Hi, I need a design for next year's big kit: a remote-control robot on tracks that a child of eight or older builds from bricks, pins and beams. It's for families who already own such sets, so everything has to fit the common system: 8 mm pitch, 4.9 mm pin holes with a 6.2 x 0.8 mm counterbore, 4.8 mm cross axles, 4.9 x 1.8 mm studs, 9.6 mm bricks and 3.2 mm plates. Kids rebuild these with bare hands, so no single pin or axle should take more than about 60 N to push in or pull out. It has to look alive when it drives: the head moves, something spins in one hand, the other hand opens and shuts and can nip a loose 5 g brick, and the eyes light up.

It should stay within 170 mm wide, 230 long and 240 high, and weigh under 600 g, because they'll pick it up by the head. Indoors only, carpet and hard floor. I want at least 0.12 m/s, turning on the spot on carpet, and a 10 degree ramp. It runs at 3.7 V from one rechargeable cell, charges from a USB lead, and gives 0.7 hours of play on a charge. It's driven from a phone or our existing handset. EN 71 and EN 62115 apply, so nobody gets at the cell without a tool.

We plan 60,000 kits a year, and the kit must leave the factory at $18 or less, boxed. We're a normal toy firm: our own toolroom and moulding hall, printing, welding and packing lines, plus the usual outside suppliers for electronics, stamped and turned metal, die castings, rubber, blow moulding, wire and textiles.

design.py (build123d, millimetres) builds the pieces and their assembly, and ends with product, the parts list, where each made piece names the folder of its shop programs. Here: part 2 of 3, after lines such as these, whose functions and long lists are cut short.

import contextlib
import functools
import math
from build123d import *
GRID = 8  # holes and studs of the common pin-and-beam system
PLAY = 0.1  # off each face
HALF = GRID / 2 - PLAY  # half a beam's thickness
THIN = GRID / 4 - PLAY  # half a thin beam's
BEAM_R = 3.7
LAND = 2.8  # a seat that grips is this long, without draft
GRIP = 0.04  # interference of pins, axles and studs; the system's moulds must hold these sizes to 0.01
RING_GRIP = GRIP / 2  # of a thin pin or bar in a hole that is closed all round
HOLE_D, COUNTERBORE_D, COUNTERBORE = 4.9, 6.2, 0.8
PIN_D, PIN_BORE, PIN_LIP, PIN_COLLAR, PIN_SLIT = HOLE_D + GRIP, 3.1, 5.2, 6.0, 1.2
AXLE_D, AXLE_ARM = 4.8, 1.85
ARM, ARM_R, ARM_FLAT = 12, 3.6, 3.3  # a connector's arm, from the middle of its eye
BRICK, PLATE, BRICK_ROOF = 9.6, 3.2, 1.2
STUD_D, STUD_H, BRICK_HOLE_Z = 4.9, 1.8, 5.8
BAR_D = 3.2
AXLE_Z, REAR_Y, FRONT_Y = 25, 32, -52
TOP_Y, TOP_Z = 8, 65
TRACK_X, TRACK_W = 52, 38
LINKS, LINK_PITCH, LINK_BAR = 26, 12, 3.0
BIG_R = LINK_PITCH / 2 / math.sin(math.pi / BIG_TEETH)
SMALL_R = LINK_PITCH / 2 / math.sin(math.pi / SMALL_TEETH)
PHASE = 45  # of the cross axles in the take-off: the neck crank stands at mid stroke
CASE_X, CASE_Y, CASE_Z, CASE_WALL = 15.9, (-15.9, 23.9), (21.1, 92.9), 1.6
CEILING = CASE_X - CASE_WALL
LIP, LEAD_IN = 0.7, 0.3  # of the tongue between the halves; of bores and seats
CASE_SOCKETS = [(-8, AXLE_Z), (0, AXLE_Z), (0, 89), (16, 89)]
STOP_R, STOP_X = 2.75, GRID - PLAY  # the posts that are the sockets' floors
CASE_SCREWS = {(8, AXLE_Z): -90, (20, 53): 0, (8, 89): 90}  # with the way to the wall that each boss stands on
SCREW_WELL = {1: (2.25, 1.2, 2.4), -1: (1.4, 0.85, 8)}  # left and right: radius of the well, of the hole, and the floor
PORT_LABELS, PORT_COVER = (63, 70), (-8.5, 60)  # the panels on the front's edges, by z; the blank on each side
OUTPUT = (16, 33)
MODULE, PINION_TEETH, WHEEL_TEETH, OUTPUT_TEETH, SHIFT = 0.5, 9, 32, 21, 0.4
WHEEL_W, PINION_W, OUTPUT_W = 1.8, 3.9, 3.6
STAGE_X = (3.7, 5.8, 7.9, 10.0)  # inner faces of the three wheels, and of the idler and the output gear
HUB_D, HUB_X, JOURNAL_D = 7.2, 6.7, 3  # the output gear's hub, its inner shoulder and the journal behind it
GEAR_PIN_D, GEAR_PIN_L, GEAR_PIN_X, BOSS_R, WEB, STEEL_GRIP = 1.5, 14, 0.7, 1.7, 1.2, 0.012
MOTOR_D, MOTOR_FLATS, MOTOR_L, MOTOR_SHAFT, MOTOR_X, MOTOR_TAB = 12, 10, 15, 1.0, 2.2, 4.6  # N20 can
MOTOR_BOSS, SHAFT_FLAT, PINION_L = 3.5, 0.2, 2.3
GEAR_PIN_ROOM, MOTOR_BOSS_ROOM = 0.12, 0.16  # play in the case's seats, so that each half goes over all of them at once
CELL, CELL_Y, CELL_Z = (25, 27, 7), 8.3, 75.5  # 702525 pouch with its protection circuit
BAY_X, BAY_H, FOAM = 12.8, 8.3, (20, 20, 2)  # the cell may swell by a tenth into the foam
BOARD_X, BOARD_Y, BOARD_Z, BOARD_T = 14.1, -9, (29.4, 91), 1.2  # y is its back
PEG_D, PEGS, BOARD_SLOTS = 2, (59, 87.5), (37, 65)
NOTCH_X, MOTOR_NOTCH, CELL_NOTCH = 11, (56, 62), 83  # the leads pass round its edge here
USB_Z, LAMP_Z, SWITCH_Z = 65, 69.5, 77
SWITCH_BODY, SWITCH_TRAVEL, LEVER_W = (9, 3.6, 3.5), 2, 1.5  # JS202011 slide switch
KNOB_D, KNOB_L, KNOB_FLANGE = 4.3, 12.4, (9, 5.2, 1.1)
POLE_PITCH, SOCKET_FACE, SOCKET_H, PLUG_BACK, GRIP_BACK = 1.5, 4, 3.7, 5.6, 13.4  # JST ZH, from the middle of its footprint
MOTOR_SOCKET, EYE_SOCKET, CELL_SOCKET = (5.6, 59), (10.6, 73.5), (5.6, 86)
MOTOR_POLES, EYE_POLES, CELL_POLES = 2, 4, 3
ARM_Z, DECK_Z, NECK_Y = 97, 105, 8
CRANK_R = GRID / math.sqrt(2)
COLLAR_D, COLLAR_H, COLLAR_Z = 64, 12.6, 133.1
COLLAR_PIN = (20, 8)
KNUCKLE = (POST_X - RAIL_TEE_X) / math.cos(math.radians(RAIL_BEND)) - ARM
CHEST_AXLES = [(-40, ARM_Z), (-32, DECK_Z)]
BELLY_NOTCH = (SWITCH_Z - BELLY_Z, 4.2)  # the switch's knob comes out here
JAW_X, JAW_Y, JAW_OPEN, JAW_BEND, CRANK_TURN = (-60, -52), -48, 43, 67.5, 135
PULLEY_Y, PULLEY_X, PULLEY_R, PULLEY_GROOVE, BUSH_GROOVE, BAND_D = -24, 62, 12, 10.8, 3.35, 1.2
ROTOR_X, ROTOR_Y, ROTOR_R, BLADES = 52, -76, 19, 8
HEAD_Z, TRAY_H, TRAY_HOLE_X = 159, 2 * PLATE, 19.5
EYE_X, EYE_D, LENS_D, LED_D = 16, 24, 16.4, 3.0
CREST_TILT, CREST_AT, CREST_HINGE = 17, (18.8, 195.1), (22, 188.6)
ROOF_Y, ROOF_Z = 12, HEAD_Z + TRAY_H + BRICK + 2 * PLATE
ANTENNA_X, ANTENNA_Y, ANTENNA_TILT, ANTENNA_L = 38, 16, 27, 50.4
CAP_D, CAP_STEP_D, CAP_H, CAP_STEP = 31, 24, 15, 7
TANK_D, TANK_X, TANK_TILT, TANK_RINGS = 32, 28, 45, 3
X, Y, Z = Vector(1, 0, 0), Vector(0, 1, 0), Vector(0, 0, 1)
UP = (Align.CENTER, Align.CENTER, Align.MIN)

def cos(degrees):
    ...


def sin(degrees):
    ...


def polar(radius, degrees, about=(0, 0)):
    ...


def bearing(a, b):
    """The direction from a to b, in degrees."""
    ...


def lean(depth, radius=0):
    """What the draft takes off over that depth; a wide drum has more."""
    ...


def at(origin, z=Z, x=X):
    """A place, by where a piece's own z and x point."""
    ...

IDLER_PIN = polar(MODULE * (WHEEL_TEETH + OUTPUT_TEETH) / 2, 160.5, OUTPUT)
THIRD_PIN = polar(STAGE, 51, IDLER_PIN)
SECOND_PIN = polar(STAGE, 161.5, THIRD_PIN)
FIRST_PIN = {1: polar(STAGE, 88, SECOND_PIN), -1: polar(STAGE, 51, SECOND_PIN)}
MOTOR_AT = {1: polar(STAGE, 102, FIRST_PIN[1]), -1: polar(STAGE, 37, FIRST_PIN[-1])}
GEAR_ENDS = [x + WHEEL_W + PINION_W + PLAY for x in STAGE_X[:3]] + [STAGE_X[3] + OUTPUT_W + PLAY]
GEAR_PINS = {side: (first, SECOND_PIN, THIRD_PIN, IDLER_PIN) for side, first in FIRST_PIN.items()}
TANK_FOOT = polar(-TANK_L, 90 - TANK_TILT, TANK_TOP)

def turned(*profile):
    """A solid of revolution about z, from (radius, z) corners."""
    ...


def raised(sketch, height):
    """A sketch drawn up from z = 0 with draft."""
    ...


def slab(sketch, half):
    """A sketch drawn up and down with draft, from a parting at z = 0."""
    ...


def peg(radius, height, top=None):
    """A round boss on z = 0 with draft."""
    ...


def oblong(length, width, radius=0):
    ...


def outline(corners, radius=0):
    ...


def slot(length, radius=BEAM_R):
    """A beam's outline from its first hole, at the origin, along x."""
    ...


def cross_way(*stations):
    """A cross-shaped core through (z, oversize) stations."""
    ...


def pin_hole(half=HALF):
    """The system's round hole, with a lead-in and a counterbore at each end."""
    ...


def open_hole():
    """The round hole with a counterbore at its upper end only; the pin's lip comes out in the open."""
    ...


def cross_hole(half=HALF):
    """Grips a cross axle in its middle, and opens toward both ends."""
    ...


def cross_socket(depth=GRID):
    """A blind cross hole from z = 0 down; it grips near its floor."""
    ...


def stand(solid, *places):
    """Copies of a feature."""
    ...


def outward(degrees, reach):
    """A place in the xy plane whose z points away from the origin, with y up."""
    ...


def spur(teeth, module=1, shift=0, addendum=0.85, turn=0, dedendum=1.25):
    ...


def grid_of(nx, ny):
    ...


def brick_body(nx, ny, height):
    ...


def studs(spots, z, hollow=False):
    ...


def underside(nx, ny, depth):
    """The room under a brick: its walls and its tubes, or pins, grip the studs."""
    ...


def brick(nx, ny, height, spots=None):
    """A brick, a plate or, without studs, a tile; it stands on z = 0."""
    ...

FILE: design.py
def holed_brick(n, holes, hole):
    """A brick one stud wide with holes along y, and hollow studs."""
    low = STUD_H + 0.3
    with BuildPart() as part:
        add(brick(n, 1, BRICK, []))
        with BuildSketch(Plane.XZ):
            Polygon((holes[0] - 3.5, low), (holes[-1] + 3.5, low), (holes[-1] + 3.6, BRICK - 0.5), (holes[0] - 3.6, BRICK - 0.5), align=None)
        extrude(amount=3, both=True)
        add(studs(grid_of(n, 1), BRICK, True))
        add(stand(hole, *[at((x, 0, BRICK_HOLE_Z), Y) for x in holes]), mode=Mode.SUBTRACT)
    return part.part


def slope(nx, ny, curve, shift):
    """A brick whose top is the curve, three (y, z) points from -y to +y, and level ahead of it, toward -y."""
    def under(dy, dz):
        with BuildPart() as prism:
            with BuildSketch(Plane.YZ):
                with BuildLine():
                    ThreePointArc(*curve)
                    Polyline(curve[2], (curve[2][0], -5), (-5 * GRID, -5), (-5 * GRID, curve[0][1]), curve[0])
                make_face()
            extrude(amount=nx * GRID, both=True)
        return Pos(0, dy, dz) * prism.part

    height = max(z for y, z in curve) + 1
    with BuildPart() as part:
        add(brick_body(nx, ny, height) & under(0, 0))
        add(underside(nx, ny, height) & under(shift, -1.3), mode=Mode.SUBTRACT)
    return part.part


def make_rail():
    """The pins under it are hollow."""
    with BuildPart() as part:
        add(holed_brick(12, [x for x, y in grid_of(11, 1)], pin_hole()))
        add(stand(peg(0.6, STUD_H), *grid_of(11, 1)), mode=Mode.SUBTRACT)
    return part.part


def make_face_brick():
    return holed_brick(6, [x for x, y in grid_of(5, 1)], pin_hole())


def make_antenna_brick():
    return holed_brick(2, [-GRID / 2], cross_hole())


def make_side_stud_brick():
    with BuildPart() as part:
        add(brick(4, 1, BRICK))
        add(stand(studs([(0, 0)], 0, True)[0], *[at((x, HALF, BRICK_HOLE_Z), Y) for x, y in grid_of(4, 1)]))
    return part.part


def make_brick_1x1():
    return brick(1, 1, BRICK)


def make_brick_1x3():
    return brick(3, 1, BRICK)


def make_brick_1x6():
    return brick(6, 1, BRICK)


def make_plate_1x4():
    return brick(4, 1, PLATE)


def make_plate_1x6():
    return brick(6, 1, PLATE)


def make_plate_2x6():
    return brick(6, 2, PLATE)


def make_tile_1x2():
    return brick(2, 1, PLATE, [])


def make_tile_1x6():
    return brick(6, 1, PLATE, [])


def make_tile_2x4():
    return brick(4, 2, PLATE, [])


def make_cheek():
    return slope(3, 1, [(-3, 12.8), (2, 10.7), (4, 5.6)], -1.1)


def make_rear_cheek():
    return slope(2, 1, [(-3.5, 9.6), (1.9, 7.5), (4, 2.6)], -1.1)


def make_side_slope():
    return slope(2, 1, [(0.2, 12.8), (2.8, 7.4), (4, 1.4)], -1.3)


def make_crest_slope():
    return slope(2, 4, [(-16, BRICK), (0, 7.4), (16, 1.8)], -0.3)


def make_rear_slope():
    """A band with bevelled sides stands out along its middle."""
    curve = [(-12, 2.6), (0, 5.6), (12, 3.2)]
    arc = Edge.make_three_point_arc(*[(0, y, z) for y, z in curve])
    with BuildPart() as part:
        add(slope(2, 3, curve, 0))
        with BuildSketch(Plane(arc @ 0.5, X, -(arc % 0.5))):
            with Locations((0, 0.2)):
                Trapezoid(12.4, 1.2, 45)
        revolve(axis=Axis(arc.arc_center, X))
        add(brick_body(2, 3, BRICK), mode=Mode.INTERSECT)
    return part.part


def make_inverted_slope():
    """One row at its foot, two at its top, which overhangs toward +y."""
    height = 2 * PLATE
    with BuildPart() as part:
        add(at((0, GRID / 2, height), -Z) * brick_body(2, 2, height))
        with BuildSketch(Plane.YZ):
            Polygon((HALF, 0), (1.5 * GRID, 0), (1.5 * GRID, height - 1.2), align=None)
        extrude(amount=GRID, both=True, mode=Mode.SUBTRACT)
        add(underside(2, 1, height - BRICK_ROOF), mode=Mode.SUBTRACT)
        add(at((0, 4.4, height), -Z) * raised(oblong(13, 1.8, 0.6), 3.8), mode=Mode.SUBTRACT)
        add(studs([(x, 0) for x in (-4, 4)], height) + studs([(x, GRID) for x in (-4, 4)], height, True))
    return part.part


def make_head_tray():
    """The head's floor: bevelled sides, a hub for the neck axle, and two holes for the leads."""
    rim = [(x, y) for x, y in grid_of(8, 5) if abs(x) == 3.5 * GRID or y in (-2 * GRID, GRID, 2 * GRID)]
    with BuildPart() as part:
        add(at((0, 0, TRAY_H), -Z) * brick_body(8, 5, TRAY_H))
        with BuildSketch(Plane.XZ):
            Polygon((26.8, 0), (33, 0), (33, TRAY_H - 0.2), align=None)
            mirror(about=Plane.YZ)
        extrude(amount=3 * GRID, both=True, mode=Mode.SUBTRACT)
        add(raised(oblong(51, 36.6), TRAY_H - 1.4), mode=Mode.SUBTRACT)
        add(stand(raised(oblong(1.2, 38), 3.4), *[at((x, 0, TRAY_H - 1), -Z) for x in (-9, 9)]))
        add(at((0, 0, TRAY_H), -Z) * peg(3.9, TRAY_H))
        add(stand(peg(1.3, 2.4, 1.1), *[at((*p, TRAY_H), -Z) for p in rim if abs(p[0]) > 24]), mode=Mode.SUBTRACT)
        add(studs([p for p in rim if abs(p[0]) < 24], TRAY_H) + studs([p for p in rim if abs(p[0]) > 24], TRAY_H, True))
        add(Pos(0, 0, TRAY_H / 2) * cross_hole(TRAY_H / 2), mode=Mode.SUBTRACT)
        with Locations((-TRAY_HOLE_X, 0), (TRAY_HOLE_X, 0)):
            Cylinder(2.8, 2 * TRAY_H + 1, mode=Mode.SUBTRACT)
    return part.part


def hinge_lug(x, y, z, foot, turn=0):
    """An ear from the level foot to a cross hole along x."""
    way = math.copysign(1, z - foot)
    with BuildPart() as part:
        with BuildSketch(Plane.YZ):
            Polygon((y - 3.9, foot), (y + 3.9, foot), (y + 3.45, z + way * 0.3), (y - 3.45, z + way * 0.3), align=None)
            with Locations((y, z)):
                Circle(3.5)
        extrude(amount=GRID, both=True)
        add(at((0, y, foot), way * Z) * raised(oblong(3, 20), 12), mode=Mode.INTERSECT)
        add(at((0, y, z), X, (0, cos(turn), sin(turn))) * cross_way((-1.6, -GRIP), (1.6, -GRIP)), mode=Mode.SUBTRACT)
    return Pos(x, 0, 0) * part.part


def crest_hinge():
    """The hinge's place, as (y, z) on the crest plate."""
    y, z = polar(math.dist(CREST_AT, CREST_HINGE), bearing(CREST_AT, CREST_HINGE) - CREST_TILT)
    return y + GRID, z + PLATE


def make_roof_plate():
    with BuildPart() as part:
        add(brick(6, 4, PLATE, [p for p in grid_of(6, 4) if abs(p[0]) > 2 * GRID and p[1] < GRID]))
        add([hinge_lug(x, CREST_HINGE[0] - ROOF_Y, CREST_HINGE[1] - ROOF_Z, PLATE - 0.5, CREST_TILT) for x in (-8.2, 8.2)])
    return part.part


def make_crest_plate():
    with BuildPart() as part:
        add(brick_body(4, 4, PLATE))
        add(raised(oblong(28.8, 28.8), PLATE - 1.5), mode=Mode.SUBTRACT)
        add(studs(grid_of(4, 4), PLATE))
        add([hinge_lug(x, *crest_hinge(), PLATE - 1) for x in (-5.1, 5.1)])
    return part.part


def make_belly_cover():
    """A clear wedge, four studs wide at y = 0 and two at its low end, along +y."""
    def wedge(inset, drop):
        base = [(15.9 - 1.6 * inset, PLAY + inset), (7.9 - inset, 24), (7.9 - inset, 31.9 - inset)]
        top = [(7.6 - inset, 0.3 + inset), (7.6 - inset, 24), (7.6 - inset, 31.7 - inset)]
        with BuildPart() as solid:
            for z, half in ((0, base), (BRICK + 0.4, top)):
                add(Pos(0, 0, z) * outline(half + [(-x, y) for x, y in half[::-1]]))
            loft(ruled=True)
            with BuildSketch(Plane.YZ):
                with BuildLine():
                    ThreePointArc((0, BRICK - drop), (16, 8.3 - drop), (32, 4.4 - drop))
                    Polyline((32, 4.4 - drop), (32, -1), (0, -1), (0, BRICK - drop))
                make_face()
            extrude(amount=3 * GRID, both=True, mode=Mode.INTERSECT)
        return solid.part

    r = GRID / math.sqrt(2) - STUD_D / 2 + GRIP / 2
    with BuildPart() as part:
        add(wedge(0, 0))
        tubes = stand(turned((2.15, 0), (r, 0), (r + lean(BRICK), BRICK), (2.15 - lean(BRICK), BRICK)), *[(0, GRID * k) for k in (1, 2)])
        posts = stand(peg(0.8, BRICK, 0.8 + lean(BRICK)), *[(side * ((GRID + STUD_D - GRIP) / 2 + 0.8), y) for side in (1, -1) for y in (4, 12)])
        add(wedge(1.44, 1.3) - tubes - posts, mode=Mode.SUBTRACT)
        add(stand(peg(BELLY_NOTCH[1], BRICK), (0, BELLY_NOTCH[0])), mode=Mode.SUBTRACT)
    return part.part


def make_eye_rim():
    """A dish on a hollow stem, which goes into the face brick and takes the LED."""
    r, seat, bore = EYE_D / 2, LENS_D / 2, LED_D / 2 - GRIP / 2
    with BuildPart() as part:
        add(turned((bore, -4.8), (PIN_D / 2 - 0.03, -4.8), (PIN_D / 2 + 0.025, PLAY), (r - 2, PLAY), (r - 0.15, 2.4), (r, GRID - 1.7), (r, GRID - 0.4), (r - 0.4, GRID), (r - 1.4, GRID), (seat + 0.6, 4.6), (seat, 3.6), (seat, 1.5), (bore + 0.4, 1.5), (bore, -2.6)))
        with BuildSketch():  # the white face shows through the lens
            Circle(seat - 0.9)
            Circle(3.6, mode=Mode.SUBTRACT)
            with PolarLocations(seat / 2, 3, 90):
                Rectangle(seat, 1.4, mode=Mode.SUBTRACT)
        extrude(amount=2, mode=Mode.SUBTRACT)
    return part.part


def make_lens():
    r = LENS_D / 2 + GRIP / 2
    with BuildPart() as part:
        add(turned((0, 0.8), (r - 1.4, 0.8), (r - 1.3, 0), (r, 0), (r, 2.6), (r - 0.5, 3.6), (r - 1.3, 3.6), (r - 1.8, 2.2), (2.6, 2.2), (2.5, 4), (1.5, 4), (1.4, 2.2), (0, 2.2)))
        with Locations((0, 0, 2.2)):
            with PolarLocations(r - 1, 6):
                Box(3, 1.6, 2, align=UP, mode=Mode.SUBTRACT)
    return part.part


def make_antenna_foot():
    """An eye that is tight on its axle, a knuckle, and a socket along x for the bar."""
    with BuildPart() as part:
        extrude(outline([(0, -3.3), (GRID, -2.4), (GRID, 2.4), (0, 3.3)]), amount=1.5, both=True)
        Cylinder(BEAM_R, 2 * THIN)
        with Locations((GRID, 0)):
            Cylinder(2.9, 5)
        with Locations(outward(0, 10)):
            add(turned((0, 0), (1.9, 0), (1.9, 2.2), (2.7, 2.6), (2.7, 11), (BAR_D / 2 + 0.25, 11), (BAR_D / 2 + 0.02, 10.6), (BAR_D / 2 - RING_GRIP / 2, 6.8), (BAR_D / 2 - RING_GRIP / 2, 4), (0, 4)))
        with Locations((17, 0, 3.4), (17, 0, -3.4)):  # two flats along the socket
            Box(9, GRID, 2, mode=Mode.SUBTRACT)
        Hole(AXLE_D / 2 - GRIP / 2)
        with Locations((GRID, 0)):
            Hole(1)
    return part.part


def make_antenna_bar():
    with BuildPart() as part:
        Cylinder(BAR_D / 2, ANTENNA_L - 14, align=UP)
        fillet(part.edges().filter_by(GeomType.CIRCLE), 0.5)
    return part.part


# ================================================================ power unit; a piece's x, y, z are the robot's y, z, x
def case_outline(inset):
    return Pos(sum(CASE_Y) / 2, sum(CASE_Z) / 2) * oblong(CASE_Y[1] - CASE_Y[0] - 2 * inset, CASE_Z[1] - CASE_Z[0] - 2 * inset, 0.6)


def motor_outline(grow):
    with BuildSketch() as sketch:
        Circle(MOTOR_D / 2 + grow)
        Rectangle(2 * MOTOR_D, MOTOR_FLATS + 2 * grow, mode=Mode.INTERSECT)
    return sketch.sketch


def bore(radius, mouth, floor, narrower=0):
    """A bore along z, with a lead-in at its mouth."""
    land = mouth + math.copysign(LEAD_IN, floor - mouth)
    return turned((0, mouth), (radius + LEAD_IN, mouth), (radius, land), (radius - narrower, floor), (0, floor))


def socket_width(poles):
    return POLE_PITCH * (poles + 2)


def case_inside(side):
    """The tubes, bosses and ribs that hang from the ceiling of a case half."""
    def hung(sketch, spot, down_to, turn=0):
        return at((*spot, CEILING + 0.3), -Z, (cos(turn), sin(turn), 0)) * raised(sketch, CEILING + 0.3 - down_to)

    def boss(spot, radius, down_to):
        return at((*spot, CEILING + 0.3), -Z) * peg(radius + lean(CEILING - down_to), CEILING + 0.3 - down_to, radius)

    ties = [(-GRID, GRID, CASE_Z[0]), (0, 2 * GRID, CASE_Z[1])] if side > 0 else [(-GRID, 0, CASE_Z[0])]
    can_end, slot_side = MOTOR_L - MOTOR_X + PLAY / 2, BOARD_T / 2 + PLAY
    with BuildPart() as part:
        add([boss(spot, STOP_R + 1.1, WEB / 2) for spot in CASE_SOCKETS])  # these tubes clamp the gear plate
        add([hung(slot(HALF, 3.4 if side > 0 else 2.4), spot, WEB / 2, turn) for spot, turn in CASE_SCREWS.items()])
        add([hung(oblong(end - start, 10.4), ((start + end) / 2, z), WEB / 2) for start, end, z in ties])
        add([boss(spot, BOSS_R, end) for spot, end in zip(GEAR_PINS[side], GEAR_ENDS)] + [boss(OUTPUT, HUB_D / 2 + 1.3, GEAR_ENDS[3])])
        add(boss(MOTOR_AT[side], 1.1, STAGE_X[0] + PINION_L))  # keeps the pinion on its shaft
        add(boss(MOTOR_AT[-side], 3.4, can_end))  # stops the other side's motor, and takes the boss on its back
        add(Pos(*MOTOR_AT[-side]) * bore((MOTOR_BOSS + MOTOR_BOSS_ROOM) / 2, can_end, CEILING), mode=Mode.SUBTRACT)
        add([hung(oblong(FOAM[1], 1.2), (CELL_Y, CELL_Z + CELL[2] / 2 + dz), CELL[0] / 2 + 0.6) for dz in (-1.8, 1.8)])
        with BuildSketch(*[Plane((BOARD_Y - BOARD_T / 2, z, CEILING), X, -Y) for z in BOARD_SLOTS]):  # slots with a funnel for the board
            Polygon((slot_side, 0.3), (slot_side, -0.9), (slot_side + 0.5, -1.4), (slot_side + 1.3, -1.4), (slot_side + 1.4, 0.3), align=None)
            mirror(about=Plane.YZ)
        extrude(amount=1, both=True)
        add(raised(case_outline(CASE_WALL - 0.3), CASE_X), mode=Mode.INTERSECT)
    return part.part


def case_lip(inset, height):
    with BuildPart() as part:
        extrude(case_outline(inset), amount=height, taper=10)
    return part.part


def case_tongue():
    """Runs round the left half's open face, and stops at the sockets and at the front's openings."""
    with BuildPart() as part:
        add(case_lip(CASE_WALL / 2 + PLAY / 2, LIP))
        extrude(case_outline(CASE_WALL), amount=LIP, mode=Mode.SUBTRACT)
        with Locations(*CASE_SOCKETS):
            Box(GRID + 1, GRID, GRID, mode=Mode.SUBTRACT)
        with Locations((CASE_Y[0], (USB_Z + SWITCH_Z) / 2)):
            Box(GRID, SWITCH_Z - USB_Z + GRID, GRID, mode=Mode.SUBTRACT)
        mirror(about=Plane.XY, mode=Mode.REPLACE)
    return part.part


def case_half(side):
    """The shell for one side, with its open face on z = 0."""
    def front(z, x=0, depth=0):
        return at((CASE_Y[0] + depth, z, x), -X, Y)

    rows = [AXLE_Z + GRID * k for k in range(9)]
    with BuildPart() as part:
        add(raised(case_outline(0), CASE_X))
        add(raised(case_outline(CASE_WALL), CEILING), mode=Mode.SUBTRACT)
        add(case_inside(side))
        if side > 0:
            add(case_tongue())
        else:
            add(case_lip(CASE_WALL / 2 - PLAY / 2, LIP + PLAY), mode=Mode.SUBTRACT)
        wide, narrow, floor = SCREW_WELL[side]
        well = turned((0, 0), (narrow + lean(floor), 0), (narrow, floor), (wide, floor), (wide + lean(CASE_X - floor), CASE_X), (0, CASE_X))
        add(stand(well, *CASE_SCREWS), mode=Mode.SUBTRACT)
        add([Pos(*spot) * bore((GEAR_PIN_D + GEAR_PIN_ROOM) / 2, end, GEAR_PIN_X + GEAR_PIN_L + 0.2) for spot, end in zip(GEAR_PINS[side], GEAR_ENDS)], mode=Mode.SUBTRACT)
        add(Pos(*OUTPUT) * bore(HUB_D / 2 + PLAY, GEAR_ENDS[3], CASE_X), mode=Mode.SUBTRACT)
        mouth, lips = STOP_R + 0.2, GRID + COUNTERBORE + PLAY  # each tube goes over a post; a pin's lip has room above it
        tube = turned((0, 0), (mouth + LEAD_IN, 0), (mouth + LEAD_IN, WEB / 2), (mouth, WEB / 2 + LEAD_IN), (STOP_R, lips), (0, lips))
        add(stand(tube, *CASE_SOCKETS) + stand(open_hole(), *[(*spot, ARM) for spot in CASE_SOCKETS]), mode=Mode.SUBTRACT)

        window = oblong(SOCKET_H + 0.4, socket_width(EYE_POLES) + 0.4, 0.3)
        extrude(Pos(BOARD_Y - BOARD_T - SOCKET_H / 2, EYE_SOCKET[1], CEILING - 0.01) * window, amount=2, mode=Mode.SUBTRACT)
        extrude(Pos(*PORT_COVER, CASE_X) * oblong(5.7, 10.3, 1), amount=-0.3, mode=Mode.SUBTRACT)
        for z in PORT_LABELS:
            extrude(front(z, 12.6, 0.4) * oblong(5.8, 4, 0.5), amount=1, mode=Mode.SUBTRACT)
        with BuildSketch(front(0, 0, CASE_WALL + 0.3)):  # for the USB socket, the lamp and the knob
            with Locations((USB_Z, 0)):
                RectangleRounded(3.6, 8.6, 0.8)
            with Locations((LAMP_Z, 0)):
                Circle(1)
            with Locations((SWITCH_Z, 0)):
                SlotCenterToCenter(SWITCH_TRAVEL, KNOB_D + 0.4, rotation=90)
        extrude(amount=2 * CASE_WALL, mode=Mode.SUBTRACT)
        flange_room = raised(oblong(1.4, KNOB_FLANGE[1] + 0.5), (KNOB_FLANGE[0] + SWITCH_TRAVEL) / 2 + 0.3)
        add(Pos(CASE_Y[0] + CASE_WALL, SWITCH_Z) * flange_room, mode=Mode.SUBTRACT)

        spots = [(z, 4) for z in rows if z != USB_Z] + [(z, ARM) for z in (*rows[:2], *rows[-2:])]
        add(stand(studs([(0, 0)], 0)[0], *[front(z, x, -PLAY) for z, x in spots]))
        ring = turned((2.3, -0.4), (3.25, -0.4), (3.25, 0.9), (2.3, 0.9))
        add(stand(ring, *[at((CASE_Y[1], z + 4, GRID), X, Y) for z in rows[:-1]]))
        add(at((CASE_Y[1], rows[2] + 4, 0), X, Y) * ring & Solid.make_box(2 * CASE_Y[1], CASE_Z[1], GRID))
        if side < 0:
            mirror(about=Plane.XY, mode=Mode.REPLACE)
    return part.part


def make_left_case():
    return case_half(1)


def make_right_case():
    return case_half(-1)

def make_gear_plate():
    """The chassis between the case halves: it carries the gears, the motors and the board, walls the cell in, and closes the sockets."""
    back, bottom, top = CASE_Y[1] - CASE_WALL - PLAY, CASE_Z[0] + CASE_WALL + PLAY, CASE_Z[1] - CASE_WALL - PLAY
    foot, ledge = CASE_SOCKETS[0][0] - 4, BOARD_Z[0] - 0.2
    bay_front, floor, roof = BOARD_Y + WEB, CELL_Z, CELL_Z + BAY_H
    bay = [(back, floor - WEB), (back, floor), (bay_front, floor), (bay_front, roof), (back, roof), (back, roof + WEB), (BOARD_Y, roof + WEB), (BOARD_Y, floor - WEB)]
    tip = STOP_R - lean(STOP_X)
    post = turned((0, 0), (STOP_R, 0), (tip, STOP_X - 0.4), (tip - 0.4, STOP_X), (1.4, STOP_X), (1.4 - lean(STOP_X), WEB / 2), (0, WEB / 2))
    tight = (GEAR_PIN_D - STEEL_GRIP) / 2
    with BuildPart() as part:
        with BuildSketch():
            Polygon((foot, bottom), (back, bottom), (back, top), (BOARD_Y, top), (BOARD_Y, ledge), (foot, ledge), align=None)
            with Locations((BOARD_Y, USB_Z)):  # room for the USB socket's legs
                Rectangle(2.4, 3.2, mode=Mode.SUBTRACT)
            with Locations((bay_front, floor - WEB / 2)):
                Rectangle(back - BOARD_Y, BAY_H + WEB, align=(Align.MIN, Align.MIN), mode=Mode.SUBTRACT)
        extrude(amount=WEB / 2, both=True)
        add(slab(outline(bay), BAY_X))
        add(at((BOARD_Y, roof + WEB, BAY_X), -Z) * raised(oblong(12, 14), 4.6), mode=Mode.SUBTRACT)  # the cell's leads come out here
        for side in (1, -1):
            add(stand(post, *[at((*spot, 0), side * Z) for spot in CASE_SOCKETS]))
            for spot, x in zip(GEAR_PINS[side], STAGE_X):
                add(at((*spot, 0), side * Z) * peg(BOSS_R + lean(x), x - PLAY, BOSS_R))
                seat = [bore(tight + lean(x - LAND), x - PLAY, GEAR_PIN_X + 2.4, lean(x - LAND)), Pos(0, 0, GEAR_PIN_X) * peg(tight, 2.4, tight)]
                add([at((*spot, 0), side * Z) * length for length in seat], mode=Mode.SUBTRACT)  # it grips near its floor
            add(at((*OUTPUT, 0), side * Z) * peg(2.9, HUB_X - PLAY))  # takes the output gear's thrust and its journal
            add(at((*OUTPUT, 0), side * Z) * bore(JOURNAL_D / 2 + PLAY, HUB_X - PLAY, WEB / 2, lean(HUB_X)), mode=Mode.SUBTRACT)
            place = at((*MOTOR_AT[side], 0), side * Z)
            extrude(place * motor_outline(1.1), amount=MOTOR_X + 1.1)
            extrude(place * Pos(0, 0, MOTOR_X) * motor_outline(-GRIP / 2), amount=-MOTOR_X - WEB / 2, mode=Mode.SUBTRACT)
            loft([(place * Pos(0, 0, z - WEB / 2) * motor_outline(LEAD_IN - z - GRIP / 2)).face() for z in (0, LEAD_IN)], mode=Mode.SUBTRACT)
        r = PEG_D / 2 + 0.03
        board_peg = turned((0, -2), (r + 0.6, -2), (r + 0.6, 0), (r, 0), (r, BOARD_T + 0.2), (r - 0.4, BOARD_T + 0.8), (0, BOARD_T + 0.8))
        add(stand(board_peg, *[at((BOARD_Y, z, 0), -X, Y) for z in PEGS]))
        for radius, spots in ((MOTOR_BOSS / 2 + PLAY, MOTOR_AT.values()), (1.2, CASE_SCREWS)):
            with Locations(*spots):
                Hole(radius)
    return part.part


def fine_gear(teeth, shift, addendum):
    """The outline of a gear of the power unit; the teeth have fillets at their roots."""
    root = MODULE * (teeth / 2 + shift - 1.25)
    with BuildSketch() as sketch:
        add(spur(teeth, MODULE, shift, addendum))
        fillet([corner for corner in sketch.vertices() if math.hypot(corner.X, corner.Y) < root + 0.01], 0.3 * MODULE)
    return sketch.sketch


def running_bore(length):
    return [bore(GEAR_PIN_D / 2 + 0.06, end, length / 2) for end in (0, length)]


def make_compound_gear():
    with BuildPart() as part:
        extrude(fine_gear(WHEEL_TEETH, -SHIFT, 1), amount=WHEEL_W)
        extrude(fine_gear(PINION_TEETH, SHIFT, 0.85), amount=WHEEL_W + PINION_W)
        add(running_bore(WHEEL_W + PINION_W), mode=Mode.SUBTRACT)
    return part.part


def make_idler_gear():
    """Carries the last pinion's drive over to the output gear, so that the output's hub and journal clear the wheels."""
    recess = turned((2.1, 0), (6, 0), (5.8, 0.9), (2.3, 0.9))
    with BuildPart() as part:
        extrude(fine_gear(WHEEL_TEETH, -SHIFT, 1), amount=OUTPUT_W)
        add(stand(recess, (0, 0), at((0, 0, OUTPUT_W), -Z)) + running_bore(OUTPUT_W), mode=Mode.SUBTRACT)
    return part.part


def shaft_end(grow=0):
    """The section of the motor's shaft, with its flat."""
    with BuildSketch() as sketch:
        Circle((MOTOR_SHAFT + grow) / 2)
        with Locations((MOTOR_SHAFT - SHAFT_FLAT, 0)):
            Rectangle(MOTOR_SHAFT, MOTOR_SHAFT, mode=Mode.SUBTRACT)
    return sketch.sketch


def make_motor_pinion():
    mouth = MOTOR_SHAFT / 2 + LEAD_IN
    with BuildPart() as part:
        extrude(fine_gear(PINION_TEETH, SHIFT, 0.85), amount=PINION_L)
        extrude(shaft_end(-STEEL_GRIP), amount=PINION_L, mode=Mode.SUBTRACT)
        add(turned((0, 0), (mouth, 0), (0, mouth)), mode=Mode.SUBTRACT)
    return part.part


def make_output_gear():
    """Runs in the gear plate and in the case; its cross socket is blind. It lies as far along z as it does from the unit's middle."""
    hub, journal, teeth, end = HUB_D / 2, JOURNAL_D / 2, STAGE_X[3], HUB_X - 3
    with BuildPart() as part:
        extrude(Pos(0, 0, teeth) * fine_gear(OUTPUT_TEETH, SHIFT, 1), amount=OUTPUT_W)
        inner_end = [(0, end), (journal - LEAD_IN, end), (journal, end + LEAD_IN), (journal, HUB_X), (hub - lean(teeth - HUB_X), HUB_X)]
        add(turned(*inner_end, (hub, teeth), (hub, CASE_X - LEAD_IN), (hub - LEAD_IN, CASE_X), (0, CASE_X)))
        add(Pos(0, 0, CASE_X) * cross_socket(), mode=Mode.SUBTRACT)
    return part.part


def make_gear_pin():
    with BuildPart() as part:
        Cylinder(GEAR_PIN_D / 2, GEAR_PIN_L, align=UP)
        chamfer(part.edges().filter_by(GeomType.CIRCLE), LEAD_IN)
    return part.part


def make_motor():
    """The can, from its front face at z = 0 down, with its two solder tabs."""
    with BuildPart() as part:
        extrude(motor_outline(0), amount=-MOTOR_L)
        with Locations((0, 0, -MOTOR_L - 0.8)):
            Cylinder(MOTOR_BOSS / 2, MOTOR_L + 1.8, align=UP)
        with Locations((-MOTOR_TAB, 0, -MOTOR_L), (MOTOR_TAB, 0, -MOTOR_L)):
            Box(0.3, 1.5, 2.4)
        Hole(MOTOR_SHAFT / 2 + 0.02)
    return part.part


def make_motor_shaft():
    """The pinion stops where its flat ends."""
    pinion = STAGE_X[0] - PLAY - MOTOR_X
    with BuildPart() as part:
        with Locations((0, 0, -MOTOR_L - 0.6)):
            Cylinder(MOTOR_SHAFT / 2, MOTOR_L + 0.6 + pinion + LEAD_IN, align=UP)
        extrude(shaft_end(), amount=pinion + PINION_L)
    return part.part


def make_case_screw():
    return turned((0, -9.5), (0.2, -9.5), (1.1, -7.74), (1.1, 0), (2.1, 0), (2.1, 1.06), (1.4, 1.83), (0, 1.83))


def board_corners():
    (bottom, top), (low, high) = BOARD_Z, MOTOR_NOTCH
    edge = [(BOARD_X, bottom), (BOARD_X, low), (NOTCH_X, low), (NOTCH_X, high), (BOARD_X, high)]
    return [*edge, (BOARD_X, CELL_NOTCH), (NOTCH_X, CELL_NOTCH), (NOTCH_X, top), (-BOARD_X, top), *[(-x, z) for x, z in edge[::-1]]]


def make_board():
    with BuildPart() as part:
        extrude(outline(board_corners(), 1), amount=BOARD_T)
        with Locations(*[(0, z) for z in PEGS]):
            Hole(PEG_D / 2)
    return part.part


def make_switch():
    """The body, on the board at z = 0; its lever comes out on top and slides along x."""
    with BuildPart() as part:
        Box(*SWITCH_BODY, align=UP)
        with Locations((0, 0, 1.8)):
            Box(LEVER_W + SWITCH_TRAVEL, LEVER_W + PLAY, SWITCH_BODY[2], align=UP, mode=Mode.SUBTRACT)
            Box(LEVER_W + SWITCH_TRAVEL + 2.2, 2.4, 1, align=UP, mode=Mode.SUBTRACT)
    return part.part


def make_switch_lever():
    with BuildPart() as part:
        with Locations((0, 0, 1.85)):
            Box(LEVER_W, LEVER_W, SWITCH_BODY[2] + 0.15, align=UP)
            Box(LEVER_W + 2, 2.3, 0.9, align=UP)
    return part.part


def make_switch_knob():
    """Pressed onto the lever; it stands out through the case's front and the belly cover, and its flange lies inside the wall."""
    r, tip = KNOB_D / 2, KNOB_D / 2 - lean(KNOB_L)
    with BuildPart() as part:
        add(raised(oblong(*KNOB_FLANGE[:2], 0.5), KNOB_FLANGE[2]))
        add(turned((0, 0), (r, 0), (tip, KNOB_L - 0.5), (tip - 0.5, KNOB_L), (0, KNOB_L)))
        extrude(oblong(LEVER_W - GRIP, LEVER_W - GRIP), amount=1.9, mode=Mode.SUBTRACT)
        extrude(oblong(LEVER_W + 2 * LEAD_IN, LEVER_W + 2 * LEAD_IN), amount=0.5, taper=45, mode=Mode.SUBTRACT)
        add(Pos(0, 0, KNOB_L) * Rot(180, 0, 0) * peg(0.9, 5.5), mode=Mode.SUBTRACT)
    return part.part


def socket(poles):
    """JST ZH, on the board at z = 0 and open toward +x; the way in is off centre, which keys the plug."""
    with BuildPart() as part:
        with Locations((SOCKET_FACE - 3, 0, 0)):
            Box(6, socket_width(poles), SOCKET_H, align=UP)
        with Locations((SOCKET_FACE - 1.8, 0, 0.8)):
            Box(3.6, socket_width(poles) - POLE_PITCH - GRIP, 2.5, align=UP, mode=Mode.SUBTRACT)
    return part.part


def plug(poles):
    """JST ZH, as it sits in its socket."""
    with BuildPart() as part:
        with Locations((SOCKET_FACE - 1.7, 0, 0.85)):
            Box(3.6, socket_width(poles) - POLE_PITCH, 2.4, align=UP)
        chamfer(part.faces().sort_by(Axis.X)[0].edges(), LEAD_IN)
        with Locations(((SOCKET_FACE + PLUG_BACK) / 2, 0, 0.2)):
            Box(PLUG_BACK - SOCKET_FACE, socket_width(poles) - 0.6, SOCKET_H - 0.3, align=UP)
    return part.part


def make_motor_socket():
    return socket(MOTOR_POLES)


def make_motor_plug():
    return plug(MOTOR_POLES)


def make_cell_socket():
    return socket(CELL_POLES)


def make_cell_plug():
    return plug(CELL_POLES)


def make_eye_socket():
    return socket(EYE_POLES)


def make_eye_plug():
    """Its moulded grip stands out of the case, and has a groove each side for finger and thumb."""
    width, middle = socket_width(EYE_POLES) + 1, (PLUG_BACK + GRIP_BACK) / 2
    with BuildPart() as part:
        add(plug(EYE_POLES))
        with BuildSketch(Plane.XY.offset(SOCKET_H / 2)):
            with Locations((middle, 0)):
                RectangleRounded(GRIP_BACK - PLUG_BACK, width, 0.6)
            with Locations((middle, width / 2 + 4.3), (middle, -width / 2 - 4.3)):
                Circle(5, mode=Mode.SUBTRACT)
        extrude(amount=2.6, both=True)
    return part.part


def make_cell():
    with BuildPart() as part:
        Box(*CELL, align=UP)
        fillet(part.edges().filter_by(Axis.Y), 1)
    return part.part


def make_cell_pad():
    """As bought; the bay's roof squeezes it by a third."""
    with BuildPart() as part:
        Box(*FOAM, align=UP)
    return part.part


def make_led():
    with BuildPart() as part:
        Cylinder(1.9, 1, align=UP)
        Cylinder(LED_D / 2, 3.66, align=UP)
        with Locations((0, 0, 3.66)):
            Sphere(LED_D / 2 - 0.001)
        with Locations((-1.25, 0, -2), (1.25, 0, -2)):
            Box(0.5, 0.5, 4)
    return part.part


# ================================================================ the building guide
PLACES, BODIES, JOINS, STEPS = {}, {"frame": []}, [], [[]]
SIDES = {1: "left", -1: "right"}


def folder(piece):
    """The mould that a piece comes from: its name without the colour."""
    return piece.partition(",")[0].lower().replace(" ", "_").replace(".", "_")


@functools.cache
def shape(mould):
    return globals()["make_" + mould]()


def copies(piece):
    return [shape(folder(piece)).moved(place) for place in PLACES[piece]]


def new(piece, place, body="frame"):
    PLACES.setdefault(piece, []).append(place)
    copy = f"{piece}-{len(PLACES[piece])}"
    BODIES.setdefault(body, []).append(copy)
    return copy


def step(what, way, travel):
    STEPS[-1].append({"put": what, "from": list(way), "travel": travel} if way else {"put": what})


def grip(copy, *others, how="press"):
    JOINS.extend([copy, other, how] for other in others)


def put(piece, place, way, *onto, body="frame", travel=26):
    """One step: a copy comes from that way, and is pressed onto the copies named."""
    copy = new(piece, place, body)
    grip(copy, *onto)
    step([copy], way, travel)
    return copy


@contextlib.contextmanager
def aside(name, way, travel=30):
    """What is put inside is built up on the table, and then goes in as one."""
    STEPS.append([])
    yield
    steps = STEPS.pop()
    STEPS[0].append({"group": name, "steps": steps})
    step(["@" + name], way, travel)


def on_x(x, y, z, turn=0, way=1):
    """On a shaft along x, turned from +y toward +z. A beam placed so has its holes along x."""
    return at((x, y, z), way * X, (0, cos(turn), sin(turn)))


def on_y(x, y, z, turn=0, way=1):
    return at((x, y, z), way * Y, (cos(turn), 0, sin(turn)))


def on_z(x, y, z, turn=0, way=1):
    return at((x, y, z), way * Z, (cos(turn), sin(turn), 0))


def between(origin, a, b, up):
    """An elbow with its arms along a and b, and its smooth side up."""
    return at(origin, up, a if a.cross(b).dot(up) > 0 else b)


def meshed(centre, teeth, turn, other, other_teeth):
    """How the other gear is turned, so that its gap meets this one's tooth."""
    line = bearing(centre, other)
    return line + 180 + 180 / other_teeth - (turn - line) * teeth / other_teeth


def side_pin(grids, side, x, y, z, *into):
    """A friction pin along x, with its collar at x and its long end outward."""
    return put(f"Pin {grids}", on_x(side * x, y, z, 0, side), side * X, *into)


def upright_pin(grids, x, y, z, *into):
    return put(f"Pin {grids}", on_z(x, y, z), Z, *into)


def side_beam(piece, side, x, y, z, *onto, turn=0, travel=36):
    """A beam with its holes along x, from its first hole toward +y (or turned upright)."""
    return put(piece, on_x(side * x, y, z, turn), side * X, *onto, travel=travel)


def track_hinges():
    """The hinges of one track, as (y, z), from the rear sprocket forward along the floor; the slack lies in the rear run."""
    rear, front, top = (REAR_Y, AXLE_Z), (FRONT_Y, AXLE_Z), (TOP_Y, TOP_Z)
    slope_way = bearing(front, top) + math.degrees(math.acos((BIG_R - SMALL_R) / math.dist(front, top)))
    arcs = [(rear, BIG_R, PHASE - 36, -90), (front, BIG_R, 270, slope_way), (top, SMALL_R, slope_way, -20)]
    path = [polar(r, a + (b - a) * k / 600, centre) for centre, r, a, b in arcs for k in range(601)]
    hinges = [path[0]]
    for a, b in zip(path, path[1:]):
        while math.dist(hinges[-1], b) >= LINK_PITCH and len(hinges) < LINKS - 4:
            off = math.radians(bearing(a, hinges[-1]) - bearing(a, b))
            gap = math.dist(a, hinges[-1])
            hinges.append(polar(gap * math.cos(off) + math.sqrt(LINK_PITCH**2 - (gap * math.sin(off)) ** 2), bearing(a, b), a))
    span, line = math.dist(hinges[-1], hinges[0]), bearing(hinges[-1], hinges[0])
    bend = 0
    while LINK_PITCH * sum(cos(k * bend) for k in range(-2, 3)) > span:
        bend += 0.002
    for k in (2, 1, 0, -1):
        hinges.append(polar(LINK_PITCH, line + k * bend, hinges[-1]))
    return hinges


def notch_turn(centre, radius):
    """Turns a sprocket so that a notch lies under the hinge that sits deepest in it."""
    return bearing(centre, min(track_hinges(), key=lambda hinge: abs(math.dist(hinge, centre) - radius)))


def on_board(x, z, way=1, above=0):
    """On the board's front, which looks toward -y; a socket placed so opens that way along x."""
    return at((way * x, BOARD_Y - BOARD_T - above, z), -Y, way * X)


def build_controller():
    """The board, with the parts on it that are pieces of their own. Returns it, and its inner sockets with their plugs."""
    board = put("Board", at((0, BOARD_Y, 0), -Y), None)
    switch, lever = new("Switch", on_board(0, SWITCH_Z)), new("Switch lever", on_board(SWITCH_TRAVEL / 2, SWITCH_Z), "switch")
    step([switch, lever], -Y, 6)
    wired = [("Motor", MOTOR_SOCKET, -1), ("Motor", MOTOR_SOCKET, 1), ("Cell", CELL_SOCKET, 1)]
    inner = {put(f"{name} socket", on_board(*spot, way), -Y): (f"{name} plug", spot, way) for name, spot, way in wired}
    ports = [put("Eye socket", on_board(*EYE_SOCKET, s), -Y) for s in SIDES]  # the right one is spare
    grip(board, switch, *inner, *ports, how="solder")
    put("Switch knob", on_board(SWITCH_TRAVEL / 2, SWITCH_Z, above=SWITCH_BODY[2] + PLAY), -Y, lever, body="switch")
    return board, inner


def build_power_unit():
    """Everything goes onto the gear plate and is plugged together in the open; the two case halves come last."""
    whole = on_x(0, 0, 0)
    plate = put("Gear plate", whole, None)
    output_turn, trains, shafts, outputs = meshed((REAR_Y, AXLE_Z), 24, PHASE, OUTPUT, 12), {}, {}, {}
    for s, name in SIDES.items():
        for spot in GEAR_PINS[s]:
            put("Gear pin", on_x(s * GEAR_PIN_X, *spot, 0, s), s * X, plate, travel=16)
        trains[s] = [(*IDLER_PIN, meshed(OUTPUT, OUTPUT_TEETH, output_turn, IDLER_PIN, WHEEL_TEETH))]
        for spot in (THIRD_PIN, SECOND_PIN, FIRST_PIN[s], MOTOR_AT[s]):
            *wheel, turn = trains[s][0]
            trains[s].insert(0, (*spot, meshed(wheel, WHEEL_TEETH, turn, spot, PINION_TEETH)))
        can, shafts[s] = new("Motor", on_x(s * MOTOR_X, *MOTOR_AT[s], 0, s)), new("Motor shaft", on_x(s * MOTOR_X, *trains[s][0], s), f"{name} motor")
        step([can, shafts[s]], -s * X, 22)
        grip(can, plate)
    for s, name in SIDES.items():
        put("Motor pinion", on_x(s * (STAGE_X[0] - PLAY), *trains[s][0], s), s * X, shafts[s], body=f"{name} motor")
        for k in (1, 2, 3):
            put("Compound gear", on_x(s * STAGE_X[k - 1], *trains[s][k], s), s * X, body=f"{name} gear {k}")
        put("Idler gear", on_x(s * STAGE_X[3], *trains[s][4], s), s * X, body=f"{name} idler")
        outputs[s] = put("Output gear", on_x(0, *OUTPUT, output_turn, s), s * X, body=f"{name} output")
    with aside("cell", X):
        cell = put("Cell", Pos(0, CELL_Y, CELL_Z), None)
        grip(put("Cell pad", Pos(0, CELL_Y, CELL_Z + CELL[2]), Z), cell, how="glue")
    with aside("controller", -Y, 12):
        board, inner = build_controller()
    grip(board, plate)
    for socket_copy, (piece, spot, way) in inner.items():
        put(piece, on_board(*spot, way), way * X, socket_copy, travel=10)
    cases = {s: put(f"{SIDES[s].title()} case", whole, s * X) for s in (-1, 1)}
    for spot in CASE_SCREWS:
        put("Case screw", on_x(SCREW_WELL[1][2], *spot), X)
    return cases, outputs, output_turn


def build_spine():
    """The two rails, and between them the upright shaft that carries the right track's turning to the shoulders."""
    lower = put("Lower bearer", Pos(0, REAR_Y, 41), None)
    put("Bevel fork", at((0, REAR_Y, AXLE_Z), -Y), -Z, lower)
    rail_place = lambda s: at((s * 20, REAR_Y + BRICK_HOLE_Z, 57), -Y, Z)
    side_beam("Thin beam 5", -1, 14, REAR_Y, AXLE_Z, lower, turn=90)
    rails = {-1: put("Rail", rail_place(-1), -X, lower)}
    with aside("upper bearer", X):
        upper = put("Upper bearer", Pos(0, REAR_Y, 81), None)
        for s in SIDES:
            side_beam("Thin beam 5", s, 14, REAR_Y, 65, upper, turn=90)
    grip(upper, rails[-1])
    side_beam("Thin beam 5", 1, 14, REAR_Y, AXLE_Z, lower, turn=90)
    rails[1] = put("Rail", rail_place(1), X, lower, upper)
    with aside("spine shaft", Z, 60):
        shaft = put("Axle 9", on_z(0, REAR_Y, 29, PHASE), None, body="spine")
        put("Double bevel", on_z(0, REAR_Y, ARM_Z - GRID, PHASE), Z, shaft, body="spine")
    put("Bevel gear", on_z(0, REAR_Y, AXLE_Z + 6, PHASE, -1), -Z, shaft, body="spine")
    pins = {(s, z): side_pin(2, s, 24, REAR_Y, z, rails[s]) for s in SIDES for z in (65, 73, 89)}
    return shaft, upper, pins


def build_frame(cases, outputs, output_turn):
    """Posts and side beams, pinned to the power unit layer by layer. Returns the pins and beams that later steps go onto."""
    kept, pins = {}, {}
    for s in (-1, 1):
        for y, z in CASE_SOCKETS:
            pins[s, y, z] = side_pin(3, s, 16, y, z, cases[s])
        if s > 0:
            with aside("deck", X):
                deck = put("Deck frame", Pos(0, NECK_Y, DECK_Z), None)
                for t in SIDES:
                    pins[t, 0, DECK_Z], pins[t, 16, DECK_Z] = side_pin(3, t, 16, 0, DECK_Z, deck), side_pin(4, t, 16, 16, DECK_Z, deck)
        side_beam("Beam 2, grey", s, 20, -8, AXLE_Z, pins[s, -8, AXLE_Z], pins[s, 0, AXLE_Z])
        kept[s, 0] = side_beam("Beam 3, grey", s, 20, 0, 89, pins[s, 0, 89], turn=90)
        kept[s, 16] = side_beam("Beam 11, orange", s, 20, 16, AXLE_Z, pins[s, 16, 89], turn=90)
    for s, name in SIDES.items():
        for y in (0, 16):
            grip(kept[s, y], pins[s, y, DECK_Z])
            pins[s, y, ARM_Z] = side_pin(3, s, 24, y, ARM_Z, kept[s, y])
        pins[s, 16, TOP_Z] = side_pin(3, s, 24, 16, TOP_Z, kept[s, 16])
        stub = put("Axle 3", on_x(s * (CASE_X - GRID - PLAY), *OUTPUT, output_turn, s), s * X, outputs[s], body=f"{name} output")
        put("Gear 12", on_x(s * 28, *OUTPUT, output_turn), s * X, stub, body=f"{name} output")
    for s in (-1, 1):
        if s > 0:
            with aside("spine", X, 80):
                kept["spine"], bearer_pin, rail_pins = build_spine()
        kept[s, "low"] = side_beam("Beam 7", s, 28, -48, AXLE_Z, pins[s, -8, AXLE_Z], pins[s, 0, AXLE_Z])
        with aside(f"{SIDES[s]} top axle", s * X):
            kept[s, "mid"] = put("Beam 5, yellow", on_x(s * 28, 0, TOP_Z), None)
            kept[s, "top axle"] = put("Stop axle 4.5", on_x(s * 24.1, TOP_Y, TOP_Z, notch_turn((TOP_Y, TOP_Z), SMALL_R), s), -s * X, body=f"{SIDES[s]} top sprocket", travel=38)
        grip(kept[s, "mid"], pins[s, 16, TOP_Z])
        kept[s, "waist"] = side_beam("Beam 5, grey", s, 28, 0, 89, pins[s, 0, 89], pins[s, 16, 89])
        with aside(f"{SIDES[s]} inner arm", s * X, 42):
            kept[s, "arm"] = put("Beam 9", on_x(s * 28, -32, ARM_Z), None)
            if s > 0:
                kept["pulley axle"] = put("Stop axle 5", on_x(24.1, PULLEY_Y, ARM_Z, PHASE), -X, body="pulley", travel=42)
        grip(kept[s, "arm"], pins[s, 0, ARM_Z], pins[s, 16, ARM_Z])
        kept[s, "deck"] = side_beam("Alternating beam", s, 28, -16, DECK_Z, pins[s, 0, DECK_Z], pins[s, 16, DECK_Z])
    for s in SIDES:
        grip(kept[s, "mid"], rail_pins[s, 65])
        grip(kept[s, "waist"], rail_pins[s, 89])
        kept[s, "bracket"] = put("Tank bracket", on_x(s * TANK_X, *TANK_FOOT, 90 - TANK_TILT), s * X, bearer_pin, rail_pins[s, 73])
    return kept, pins


def build_running_gear(s, kept, pins):
    """Rear axle, track beams and three sprockets of one side."""
    name, out = SIDES[s], s * X
    rear, front, top = f"{name} track", f"{name} front sprocket", f"{name} top sprocket"
    piece, x = ("Bush, dark grey", 4) if s > 0 else ("Bevel gear", -6)
    inner = put(piece, on_x(x, REAR_Y, AXLE_Z, PHASE, -s), -Z, body=rear)
    rear_axle = put("Axle 7", on_x(s * 2, REAR_Y, AXLE_Z, PHASE, s), out, inner, body=rear, travel=36)
    put("Gear 24, dark grey", on_x(s * 28, REAR_Y, AXLE_Z, PHASE), out, rear_axle, body=rear, travel=36)
    low = [side_pin(2, s, 32, -32, AXLE_Z, kept[s, "low"]), side_pin(3, s, 32, -16, AXLE_Z, kept[s, "low"])]
    front_turn, top_turn = notch_turn((FRONT_Y, AXLE_Z), BIG_R), notch_turn((TOP_Y, TOP_Z), SMALL_R)
    with aside(f"{name} track beam", out):
        track_beam = put("Track beam", on_x(s * 36, REAR_Y, AXLE_Z, 180), None)
        front_axle = put("Stop axle 3", on_x(s * 32.1, FRONT_Y, AXLE_Z, front_turn, s), -out, body=front)
    grip(track_beam, *low)
    side_beam("Beam 4", s, 44, -16, AXLE_Z, low[1], side_pin(2, s, 40, -8, AXLE_Z, track_beam))
    side_beam("Beam 3, black", s, 36, 0, TOP_Z, pins[s, 16, TOP_Z], side_pin(2, s, 32, 0, TOP_Z, kept[s, "mid"]))
    for body, shaft, spot, turn, wheel in (
        (rear, rear_axle, (REAR_Y, AXLE_Z), PHASE, "Large sprocket"),
        (front, front_axle, (FRONT_Y, AXLE_Z), front_turn, "Large sprocket"),
        (top, kept[s, "top axle"], (TOP_Y, TOP_Z), top_turn, "Small sprocket"),
    ):
        put("Bush, dark grey", on_x(s * 44, *spot, turn), out, shaft, body=body)
        put(wheel, on_x(s * TRACK_X, *spot, turn), out, shaft, body=body)


def build_chest_and_arm_beams(kept, pins):
    """The shoulder shafts, the two arm beams, and the three chest panels on their axles between them."""
    for s in (-1, 1):
        body = f"{SIDES[s]} shoulder"
        turn = PHASE if s > 0 else CRANK_TURN - 45
        gear = put("Double bevel", on_x(s * GRID, REAR_Y, ARM_Z, turn, -1), Z, body=body)
        kept[s, "shaft"] = put("Axle 6" if s > 0 else "Axle 6.5", on_x(s * 4, REAR_Y, ARM_Z, turn, s), s * X, gear, body=body, travel=36)
        for y in (-8, 8):
            pins[s, y, ARM_Z] = side_pin(3, s, 32, y, ARM_Z, kept[s, "arm"])
        pins[s, -16, DECK_Z] = side_pin(2, s, 32, -16, DECK_Z, kept[s, "deck"])
        arm_pins = [pins[s, y, ARM_Z] for y in (-8, 0, 8, 16)]
        kept[s, "limb"] = side_beam("Arm beam", s, 36, ROTOR_Y - GRID, ARM_Z, *arm_pins) if s > 0 else side_beam("Beam 11, white", s, 36, -40, ARM_Z, *arm_pins)
        chest_beam = side_beam("Chest beam", s, 36, -32, DECK_Z, pins[s, -16, DECK_Z], pins[s, 16, DECK_Z])
        if s < 0:
            with aside("chest", X, 90):
                axles = [new("Axle 10", on_x(-40, *CHEST_AXLES[0])), new("Axle 11", on_x(-44, *CHEST_AXLES[1]))]
                panel = put("Breast panel", Pos(), None)
                for copy in axles:
                    step([copy], X, 60)
                grip(panel, *axles)
                for t in SIDES:
                    put("Chest panel", Pos(t * 24, 0, 0), t * X, *axles, travel=34)
        grip(chest_beam, axles[1])
        kept[s, "outer deck"] = side_beam("Deck block", s, 44, -8, DECK_Z, side_pin(2, s, 40, -8, DECK_Z, chest_beam))
        put(f"{SIDES[s].title()} fairing", on_x(s * 42, *CHEST_AXLES[1]), s * X, axles[1])


def build_rotor_arm(kept, pins):
    """Two bevel pairs and a shaft along the left arm turn the pulley; a band turns the rotor."""
    put("Half bush, grey", on_x(42, REAR_Y, ARM_Z, PHASE), X, kept[1, "shaft"], body="left shoulder")
    put("Bevel gear", on_x(46, REAR_Y, ARM_Z, PHASE), X, kept[1, "shaft"], body="left shoulder")
    spacer = side_beam("Beam 4", 1, 44, -8, ARM_Z, pins[1, -8, ARM_Z], pins[1, 8, ARM_Z])
    pulley_axle = kept["pulley axle"]
    put("Half bush, grey", on_x(42, PULLEY_Y, ARM_Z, PHASE), X, pulley_axle, body="pulley")
    put("Bevel gear", on_x(46, PULLEY_Y, ARM_Z, PHASE), X, pulley_axle, body="pulley")
    with aside("arm shaft", X):
        shaft = put("Axle 6", on_y(52, PULLEY_Y + 4, ARM_Z, PHASE), None, body="arm shaft")
        thread = lambda piece, y, way: put(piece, on_y(52, y, ARM_Z, PHASE, way), way * Y, shaft, body="arm shaft", travel=30)
        thread("Sleeve", 8, 1)
        for y, way in ((16, 1), (0, -1)):
            grip(put("Pin eye", on_y(52, y, ARM_Z, 180), way * Y), spacer)
        thread("Sleeve", -8, -1)
        for y, way in ((22, 1), (-14, -1)):
            thread("Half bush, grey", y, way)
            thread("Bevel gear", y + 4 * way, way)
    put("Pulley", on_x(PULLEY_X, PULLEY_Y, ARM_Z, PHASE), X, pulley_axle, body="pulley")
    hand = side_beam("Beam 4", 1, 44, -64, ARM_Z, *[side_pin(2, 1, 40, y, ARM_Z, kept[1, "limb"]) for y in (-64, -56)])
    rotor_axle = put("Stop axle 4.5", on_x(32.1, ROTOR_Y, ARM_Z), -X, body="rotor", travel=38)
    for piece, x in (("Bush, grey", 44), ("Rotor", ROTOR_X), ("Half bush, grey", 58), ("Half bush, yellow", PULLEY_X)):
        put(piece, on_x(x, ROTOR_Y, ARM_Z), X, rotor_axle, body="rotor")
    stays = [side_pin(3.5, 1, 48, y, ARM_Z, hand) for y in (-48, -40)]
    for y, stay in zip((-48, -40), stays):
        side_beam("Beam 3, orange", 1, 52, y, ARM_Z - GRID, stay, turn=90)
    side_beam("Beam 2, orange", 1, 60, -48, ARM_Z, *stays)
    STEPS[-1].append({"put": [new("Band", on_x(PULLEY_X, PULLEY_Y, ARM_Z, 180))], "in_place": "wound"})  # stretched over both wheels
    guard = side_beam("Guard beam", 1, 66, ROTOR_Y - GRID, ARM_Z, *stays)
    for y in (-64, -56):
        put("Stud pin", on_x(68, y, ARM_Z, 0, -1), X, guard)


def jaw_ways(k):
    """Jaw 0 is the outer one: the ways of its two stretches, and the place of its elbow."""
    hand = 2 * k - 1
    first, second = (Vector(hand * sin(a), -cos(a), 0) for a in (JAW_OPEN, JAW_OPEN - JAW_BEND))
    return first, second, Vector(JAW_X[k], JAW_Y, ARM_Z) + first * 2 * ARM


CRANK_PIN = Vector(-56 - KNUCKLE, *polar(CRANK_R, CRANK_TURN, (REAR_Y, ARM_Z)))
ROD_WAY = (CRANK_PIN - jaw_ways(0)[2]).normalized()
ROD_UP = (Z - ROD_WAY * ROD_WAY.Z).normalized()
KNUCKLE_AXIS = X.cross(ROD_WAY).normalized()


def build_gripper(kept, pins):
    """Two geared jaws on the right arm; a rod from the shoulder crank works the outer one."""
    shaft = kept[-1, "shaft"]
    put("Bush, grey", on_x(-44, REAR_Y, ARM_Z, CRANK_TURN - 45), -X, shaft, body="right shoulder")
    with aside("crank", -X):
        grip(put("Gear 24, grey", on_x(-52, REAR_Y, ARM_Z, CRANK_TURN - 45), None, body="right shoulder"), shaft)
        crank_axle = put("Stop axle 2", at((-48.1, CRANK_PIN.Y, CRANK_PIN.Z), -X, KNUCKLE_AXIS), X, body="crank knuckle")
    spacer = side_beam("Beam 7, white", -1, 44, -40, ARM_Z, pins[-1, -8, ARM_Z], pins[-1, 8, ARM_Z])
    for s in SIDES:
        put("Shoulder panel", at((0, NECK_Y, 0), Z, s * Y), s * X, kept[s, "outer deck"])
    stays = [side_pin(3, -1, 48, y, ARM_Z, spacer) for y in (JAW_Y + GRID, JAW_Y + 2 * GRID)]
    for x in JAW_X[::-1]:
        put("Jaw carrier", on_x(x, JAW_Y + 2 * GRID, ARM_Z, 180), -X, *stays)
    for k, body, way in ((1, "inner jaw", -Y), (0, "outer jaw", -X)):
        first, second, knee = jaw_ways(k)
        pivot, hubs = Vector(JAW_X[k], JAW_Y, ARM_Z), []
        with aside(body, way):
            post = put("Axle 3", at(knee - Z * 1.5 * GRID, Z, first) if k else at(knee - Z * 1.5 * GRID, Z, second), None, body=body)
            middle = put("Sleeve", at(knee, Z, first), Z, post, body=body) if k else put("Rod eye", at(knee, ROD_UP, ROD_WAY), Z, body="crank rod")
            elbows = [put("Jaw elbow", between(knee + Z * dz, -first, second, Z), Z * dz / GRID, post, body=body) for dz in (GRID, -GRID)]
            tip = knee + second * (ARM + GRID / 2)
            block = put("Jaw block", at(tip - Z * GRID, second, Z), second, *elbows, body=body)
            put("Finger", at(tip + second * GRID / 2, second.cross(Z), second), second, block, body=body)
            for elbow_copy, dz in zip(elbows, (GRID, -GRID)):
                hubs.append(put("Hub connector", at(pivot + Z * dz, Z, first), -first, elbow_copy, body=body))
            if not k:
                rod = put("Axle 10.5", at(knee + ROD_WAY * 4, ROD_WAY, ROD_UP), ROD_WAY, middle, body="crank rod")
                put("Knuckle tongue", at(CRANK_PIN, KNUCKLE_AXIS, -ROD_WAY), ROD_WAY, rod, body="crank rod")
                fork = put("Knuckle fork", at(CRANK_PIN, KNUCKLE_AXIS, X), X, crank_axle, body="crank knuckle")
                put("Knuckle pin", at(CRANK_PIN, KNUCKLE_AXIS), KNUCKLE_AXIS, fork, body="crank knuckle")
        spindle = put("Axle 5", at(pivot - Z * 2.5 * GRID, Z, first), Z, *hubs, body=body, travel=34)
        for dz in (2 * GRID, -2 * GRID):
            put("Gear 8", at(pivot + Z * dz, Z, first), Z * dz / 16, spindle, body=body, travel=10)


def build_neck(kept):
    """The crank disc on the spine, the slotted lever on the neck axle, the shoulder stacks and the collar."""
    joiner = put("Joiner", on_z(0, REAR_Y, ARM_Z + 4, PHASE), Z, kept["spine"], body="spine")
    stub = put("Axle 2", on_z(0, REAR_Y, ARM_Z + 4, PHASE), Z, joiner, body="spine")
    disc = put("Gear 24, dark grey", on_z(0, REAR_Y, 113, PHASE), Z, stub, body="spine")
    crank_pin = put("Axle pin", on_z(0, REAR_Y + CRANK_R, 117), Z, disc, body="spine")
    put("Sleeve", on_z(0, REAR_Y + CRANK_R, 121), Z, crank_pin, body="spine")
    with aside("neck axle", Z):
        lever = put("Beam 7", on_x(-GRID, NECK_Y - GRID, 121), None, body="head")
        stays = [put("Pin 3", on_x(-4, NECK_Y + dy, 121), X, lever, body="head") for dy in (-GRID, GRID)]
        block = put("Neck block", on_z(0, NECK_Y - GRID, 121, 90), X, *stays, body="head")
        put("Beam 7", on_x(GRID, NECK_Y - GRID, 121), X, *stays, body="head")
        neck = put("Axle 9", on_z(0, NECK_Y, DECK_Z - 4), Z, block, body="head")
        put("Bush, grey", on_z(0, NECK_Y, 113), -Z, neck, body="head")
        put("Bush, grey", on_z(0, NECK_Y, 129), Z, neck, body="head", travel=50)
    risers = {0: [], 16: []}
    for s in SIDES:
        inner = [upright_pin(2, s * 28, -8, 109, kept[s, "deck"]), upright_pin(3, s * 28, 8, 109, kept[s, "deck"])]
        outer = upright_pin(3, s * 44, 8, 109, kept[s, "outer deck"])
        column = put("Beam 5, yellow", on_z(s * 28, -8, 113, 90), Z, *inner)
        thin = [put("Thin beam 5", on_z(s * 44, -8, z, 90), Z, outer) for z in (111, 115)]
        for y in risers:
            risers[y].append(upright_pin(3, s * 28, y, 117, column))
        kept[s, "grille"] = put("Grille", at((s * 28, 0, 121), s * Z, s * X), Z, risers[0][-1])
        put("Beam 3, orange", on_z(s * 28, 8, 121, 90), Z, inner[1], risers[16][-1])
        kept[s, "block"] = put("Shoulder block", on_z(s * 44, 8, 121, 90), Z, outer, upright_pin(2, s * 44, 16, 117, *thin))
    beams = {y: put("Beam 8", on_z(-28, y, 129), Z, *risers[y]) for y in risers}
    dowels = [upright_pin(2, x, y, 133, beams[y]) for x in (-COLLAR_PIN[0], COLLAR_PIN[0]) for y in beams]
    put("Collar", Pos(0, NECK_Y, COLLAR_Z), Z, *dowels, travel=44)
    put("Cap", Pos(0, NECK_Y, HEAD_Z - 1 - CAP_H), Z, neck, body="head", travel=34)
    return neck
